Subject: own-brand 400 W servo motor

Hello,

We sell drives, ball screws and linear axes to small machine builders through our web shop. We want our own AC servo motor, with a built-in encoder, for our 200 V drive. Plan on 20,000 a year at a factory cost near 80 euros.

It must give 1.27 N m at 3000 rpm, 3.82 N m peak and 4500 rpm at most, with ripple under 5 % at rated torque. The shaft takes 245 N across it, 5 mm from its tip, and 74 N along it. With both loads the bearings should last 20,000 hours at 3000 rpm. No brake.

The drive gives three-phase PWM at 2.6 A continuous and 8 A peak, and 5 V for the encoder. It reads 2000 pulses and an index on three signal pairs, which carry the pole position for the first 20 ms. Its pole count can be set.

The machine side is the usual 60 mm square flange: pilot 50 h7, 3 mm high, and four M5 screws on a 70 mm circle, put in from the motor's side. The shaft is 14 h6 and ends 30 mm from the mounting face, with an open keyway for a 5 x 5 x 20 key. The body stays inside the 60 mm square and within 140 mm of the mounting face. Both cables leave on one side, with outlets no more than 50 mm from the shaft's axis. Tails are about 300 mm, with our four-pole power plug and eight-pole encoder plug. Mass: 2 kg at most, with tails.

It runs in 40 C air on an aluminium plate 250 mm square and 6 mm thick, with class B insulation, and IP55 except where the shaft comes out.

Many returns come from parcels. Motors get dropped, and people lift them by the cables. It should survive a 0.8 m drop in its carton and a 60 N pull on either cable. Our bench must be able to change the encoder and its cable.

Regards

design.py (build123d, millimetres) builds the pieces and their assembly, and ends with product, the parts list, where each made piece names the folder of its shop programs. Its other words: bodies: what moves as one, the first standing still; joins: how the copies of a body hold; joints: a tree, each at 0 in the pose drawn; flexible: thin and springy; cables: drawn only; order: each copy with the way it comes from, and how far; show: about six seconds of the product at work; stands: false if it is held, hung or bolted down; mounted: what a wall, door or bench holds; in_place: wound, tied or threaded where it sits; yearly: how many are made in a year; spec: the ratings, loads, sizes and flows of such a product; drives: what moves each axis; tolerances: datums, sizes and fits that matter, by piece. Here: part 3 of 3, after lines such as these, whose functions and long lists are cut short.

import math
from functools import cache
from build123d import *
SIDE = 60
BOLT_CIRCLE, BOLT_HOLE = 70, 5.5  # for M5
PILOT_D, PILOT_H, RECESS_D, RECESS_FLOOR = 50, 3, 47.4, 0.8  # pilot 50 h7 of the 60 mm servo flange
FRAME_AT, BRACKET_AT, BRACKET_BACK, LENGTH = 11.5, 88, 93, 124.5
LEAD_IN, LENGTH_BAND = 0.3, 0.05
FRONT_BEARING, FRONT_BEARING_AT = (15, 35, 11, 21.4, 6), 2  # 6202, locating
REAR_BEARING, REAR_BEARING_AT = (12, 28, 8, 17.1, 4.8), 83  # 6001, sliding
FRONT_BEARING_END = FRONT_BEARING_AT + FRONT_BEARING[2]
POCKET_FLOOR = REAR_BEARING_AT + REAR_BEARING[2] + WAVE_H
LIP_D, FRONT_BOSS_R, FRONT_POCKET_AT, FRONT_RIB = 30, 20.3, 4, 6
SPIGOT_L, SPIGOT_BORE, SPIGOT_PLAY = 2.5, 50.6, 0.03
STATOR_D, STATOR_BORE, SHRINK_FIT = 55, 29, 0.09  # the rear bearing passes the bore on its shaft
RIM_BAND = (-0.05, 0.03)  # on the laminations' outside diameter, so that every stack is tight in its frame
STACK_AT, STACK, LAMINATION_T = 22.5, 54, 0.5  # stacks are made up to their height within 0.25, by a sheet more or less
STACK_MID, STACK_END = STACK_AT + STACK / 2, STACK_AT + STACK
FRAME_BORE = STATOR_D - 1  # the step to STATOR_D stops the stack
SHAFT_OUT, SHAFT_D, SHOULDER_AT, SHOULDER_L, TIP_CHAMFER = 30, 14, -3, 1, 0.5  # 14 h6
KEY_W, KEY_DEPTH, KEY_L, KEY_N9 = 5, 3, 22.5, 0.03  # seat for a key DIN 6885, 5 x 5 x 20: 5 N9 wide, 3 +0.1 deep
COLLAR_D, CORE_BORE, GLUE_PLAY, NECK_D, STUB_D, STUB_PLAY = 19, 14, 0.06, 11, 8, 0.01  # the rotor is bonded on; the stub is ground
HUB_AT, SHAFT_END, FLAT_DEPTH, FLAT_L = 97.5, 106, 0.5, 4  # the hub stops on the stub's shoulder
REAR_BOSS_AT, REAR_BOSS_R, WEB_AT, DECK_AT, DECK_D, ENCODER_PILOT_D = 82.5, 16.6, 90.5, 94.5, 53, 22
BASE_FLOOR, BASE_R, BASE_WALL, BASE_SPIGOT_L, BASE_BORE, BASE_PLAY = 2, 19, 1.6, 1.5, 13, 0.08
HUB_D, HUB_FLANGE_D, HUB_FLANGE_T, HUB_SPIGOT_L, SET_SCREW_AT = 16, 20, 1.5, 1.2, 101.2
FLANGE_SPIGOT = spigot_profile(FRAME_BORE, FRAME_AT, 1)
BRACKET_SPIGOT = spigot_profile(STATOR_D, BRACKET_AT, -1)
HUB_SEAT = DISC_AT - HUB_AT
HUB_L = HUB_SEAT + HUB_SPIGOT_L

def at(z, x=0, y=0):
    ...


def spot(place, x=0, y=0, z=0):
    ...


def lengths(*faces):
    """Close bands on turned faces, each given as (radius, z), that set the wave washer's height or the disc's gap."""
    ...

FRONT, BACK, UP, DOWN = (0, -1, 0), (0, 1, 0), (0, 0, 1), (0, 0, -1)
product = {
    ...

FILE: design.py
    # Pilot and shaft end hold the sizes of the 60 mm servo flange. The bands lie on the sizes as drawn, which hold the fits' interference or play.
    "tolerances": {
        "Flange": {"general": "ISO 2768-mK", "datums": [[0, SIDE / 2 - 2, 0], [PILOT_D / 2, 0, -PILOT_H / 2]], "features": [
            {"at": [PILOT_D / 2, 0, -PILOT_H / 2], "size": "h7"},
            {"at": [FLANGE_SPIGOT[1][0], 0, FRAME_AT + SPIGOT_L / 2], "size": "h7"},
            {"at": [0, 0, FRONT_BEARING_AT + FRONT_BEARING[2] / 2], "size": "H7", "position": 0.03, "ra": 1.6},
            *lengths((LIP_D / 2 + 1, FRONT_BEARING_AT), (SIDE / 2 - 1, FRAME_AT))]},
        "Frame": {"general": "ISO 2768-mK", "datums": [[SIDE / 2 - 1, 0, FRAME_AT], [FRAME_BORE / 2, 0, FRAME_AT + SPIGOT_L]], "features": [
            {"at": [0, 0, STACK_MID], "size": "JS7", "position": 0.02, "ra": 1.6},
            {"at": [0, 0, FRAME_AT + SPIGOT_L], "size": "JS7"},
            *lengths((SIDE / 2 - 1, BRACKET_AT))]},
        "Stator lamination": {"general": "DIN 6930-m", "datums": [[1 - STATOR_D / 2, 0, 0], [-(STATOR_D + SHRINK_FIT) / 2, 0, LAMINATION_T / 2]], "features": [
            {"at": [-(STATOR_D + SHRINK_FIT) / 2, 0, LAMINATION_T / 2], "size": list(RIM_BAND)}]},
        "Rear bracket": {"general": "ISO 2768-mK", "datums": [[SIDE / 2 - 1, 0, BRACKET_AT], [BRACKET_SPIGOT[1][0], 0, BRACKET_AT - SPIGOT_L / 2]], "features": [
            {"at": [BRACKET_SPIGOT[1][0], 0, BRACKET_AT - SPIGOT_L / 2], "size": "h7"},
            {"at": [0, 0, REAR_BEARING_AT + REAR_BEARING[2] / 2], "size": "H7", "position": 0.03, "ra": 1.6},
            {"at": [ENCODER_PILOT_D / 2, 0, DECK_AT - 1], "size": "H7", "position": 0.03},
            *lengths((ENCODER_PILOT_D / 2 + 1, POCKET_FLOOR), (REAR_BOSS_R, DECK_AT))]},
        "Shaft": {"general": "ISO 2768-mK", "datums": [[COLLAR_D / 2 - 1, 0, FRONT_BEARING_END], [FRONT_BEARING[0] / 2, 0, FRONT_BEARING_AT + FRONT_BEARING[2] / 2]], "features": [
            {"at": [SHAFT_D / 2, 0, -SHAFT_OUT / 2], "size": "h6", "position": 0.02, "ra": 0.8},
            *[{"at": [d / 2, 0, z], "size": "js5", "ra": 0.8} for d, z in (
                (FRONT_BEARING[0], FRONT_BEARING_AT + FRONT_BEARING[2] / 2), (REAR_BEARING[0], REAR_BEARING_AT + REAR_BEARING[2] / 2))],
            {"at": [(CORE_BORE - GLUE_PLAY) / 2, 0, STACK_MID], "size": "js6", "ra": 1.6},
            {"at": [(STUB_PLAY - STUB_D) / 2, 0, SET_SCREW_AT], "size": "js5", "position": 0.01, "ra": 0.8},
            {"at": [0, SHAFT_D / 2 - KEY_DEPTH / 2, KEY_L - SHAFT_OUT], "size": [-KEY_N9, 0]},  # the keyway's width, N9
            {"at": [0, SHAFT_D / 2 - KEY_DEPTH, -SHAFT_OUT / 2], "place": LENGTH_BAND},
            *lengths((REAR_BEARING[0] / 2 + 0.4, REAR_BEARING_AT), (NECK_D / 2 - 0.5, HUB_AT))]},
        "Encoder base": {"general": "ISO 20457 TG6", "datums": [[0, BASE_R - 2 * BASE_WALL, 0], [(ENCODER_PILOT_D - BASE_PLAY) / 2, 0, -BASE_SPIGOT_L / 2]], "features": [
            {"at": [(ENCODER_PILOT_D - BASE_PLAY) / 2, 0, -BASE_SPIGOT_L / 2], "size": [-0.07, 0.07]}]},
        "Encoder hub": {"general": "ISO 2768-fH", "datums": [[HUB_D / 2 - 1, 0, 0], [STUB_D / 2, 0, HUB_L / 2]], "features": [
            {"at": [STUB_D / 2, 0, HUB_L / 2], "size": "H6", "ra": 0.8},
            *lengths((HUB_FLANGE_D / 2 - 1, HUB_SEAT))]},
    },
    "stands": False,
    "mounted": ["Flange-1"],
    "spec": {
        "grams": 1700, "volts": 200, "watts": 400, "rpm": 4500,
        "mates": [["Flange-1", f"PCD {BOLT_CIRCLE}"]],
        "loads": [{"on": "Shaft-1", "newtons": 245, "way": list(DOWN), "at": spot(at(5 - SHAFT_OUT))},
                  {"on": "Shaft-1", "newtons": 74, "way": list(BACK), "at": spot(at(-SHAFT_OUT))}],
    },
}
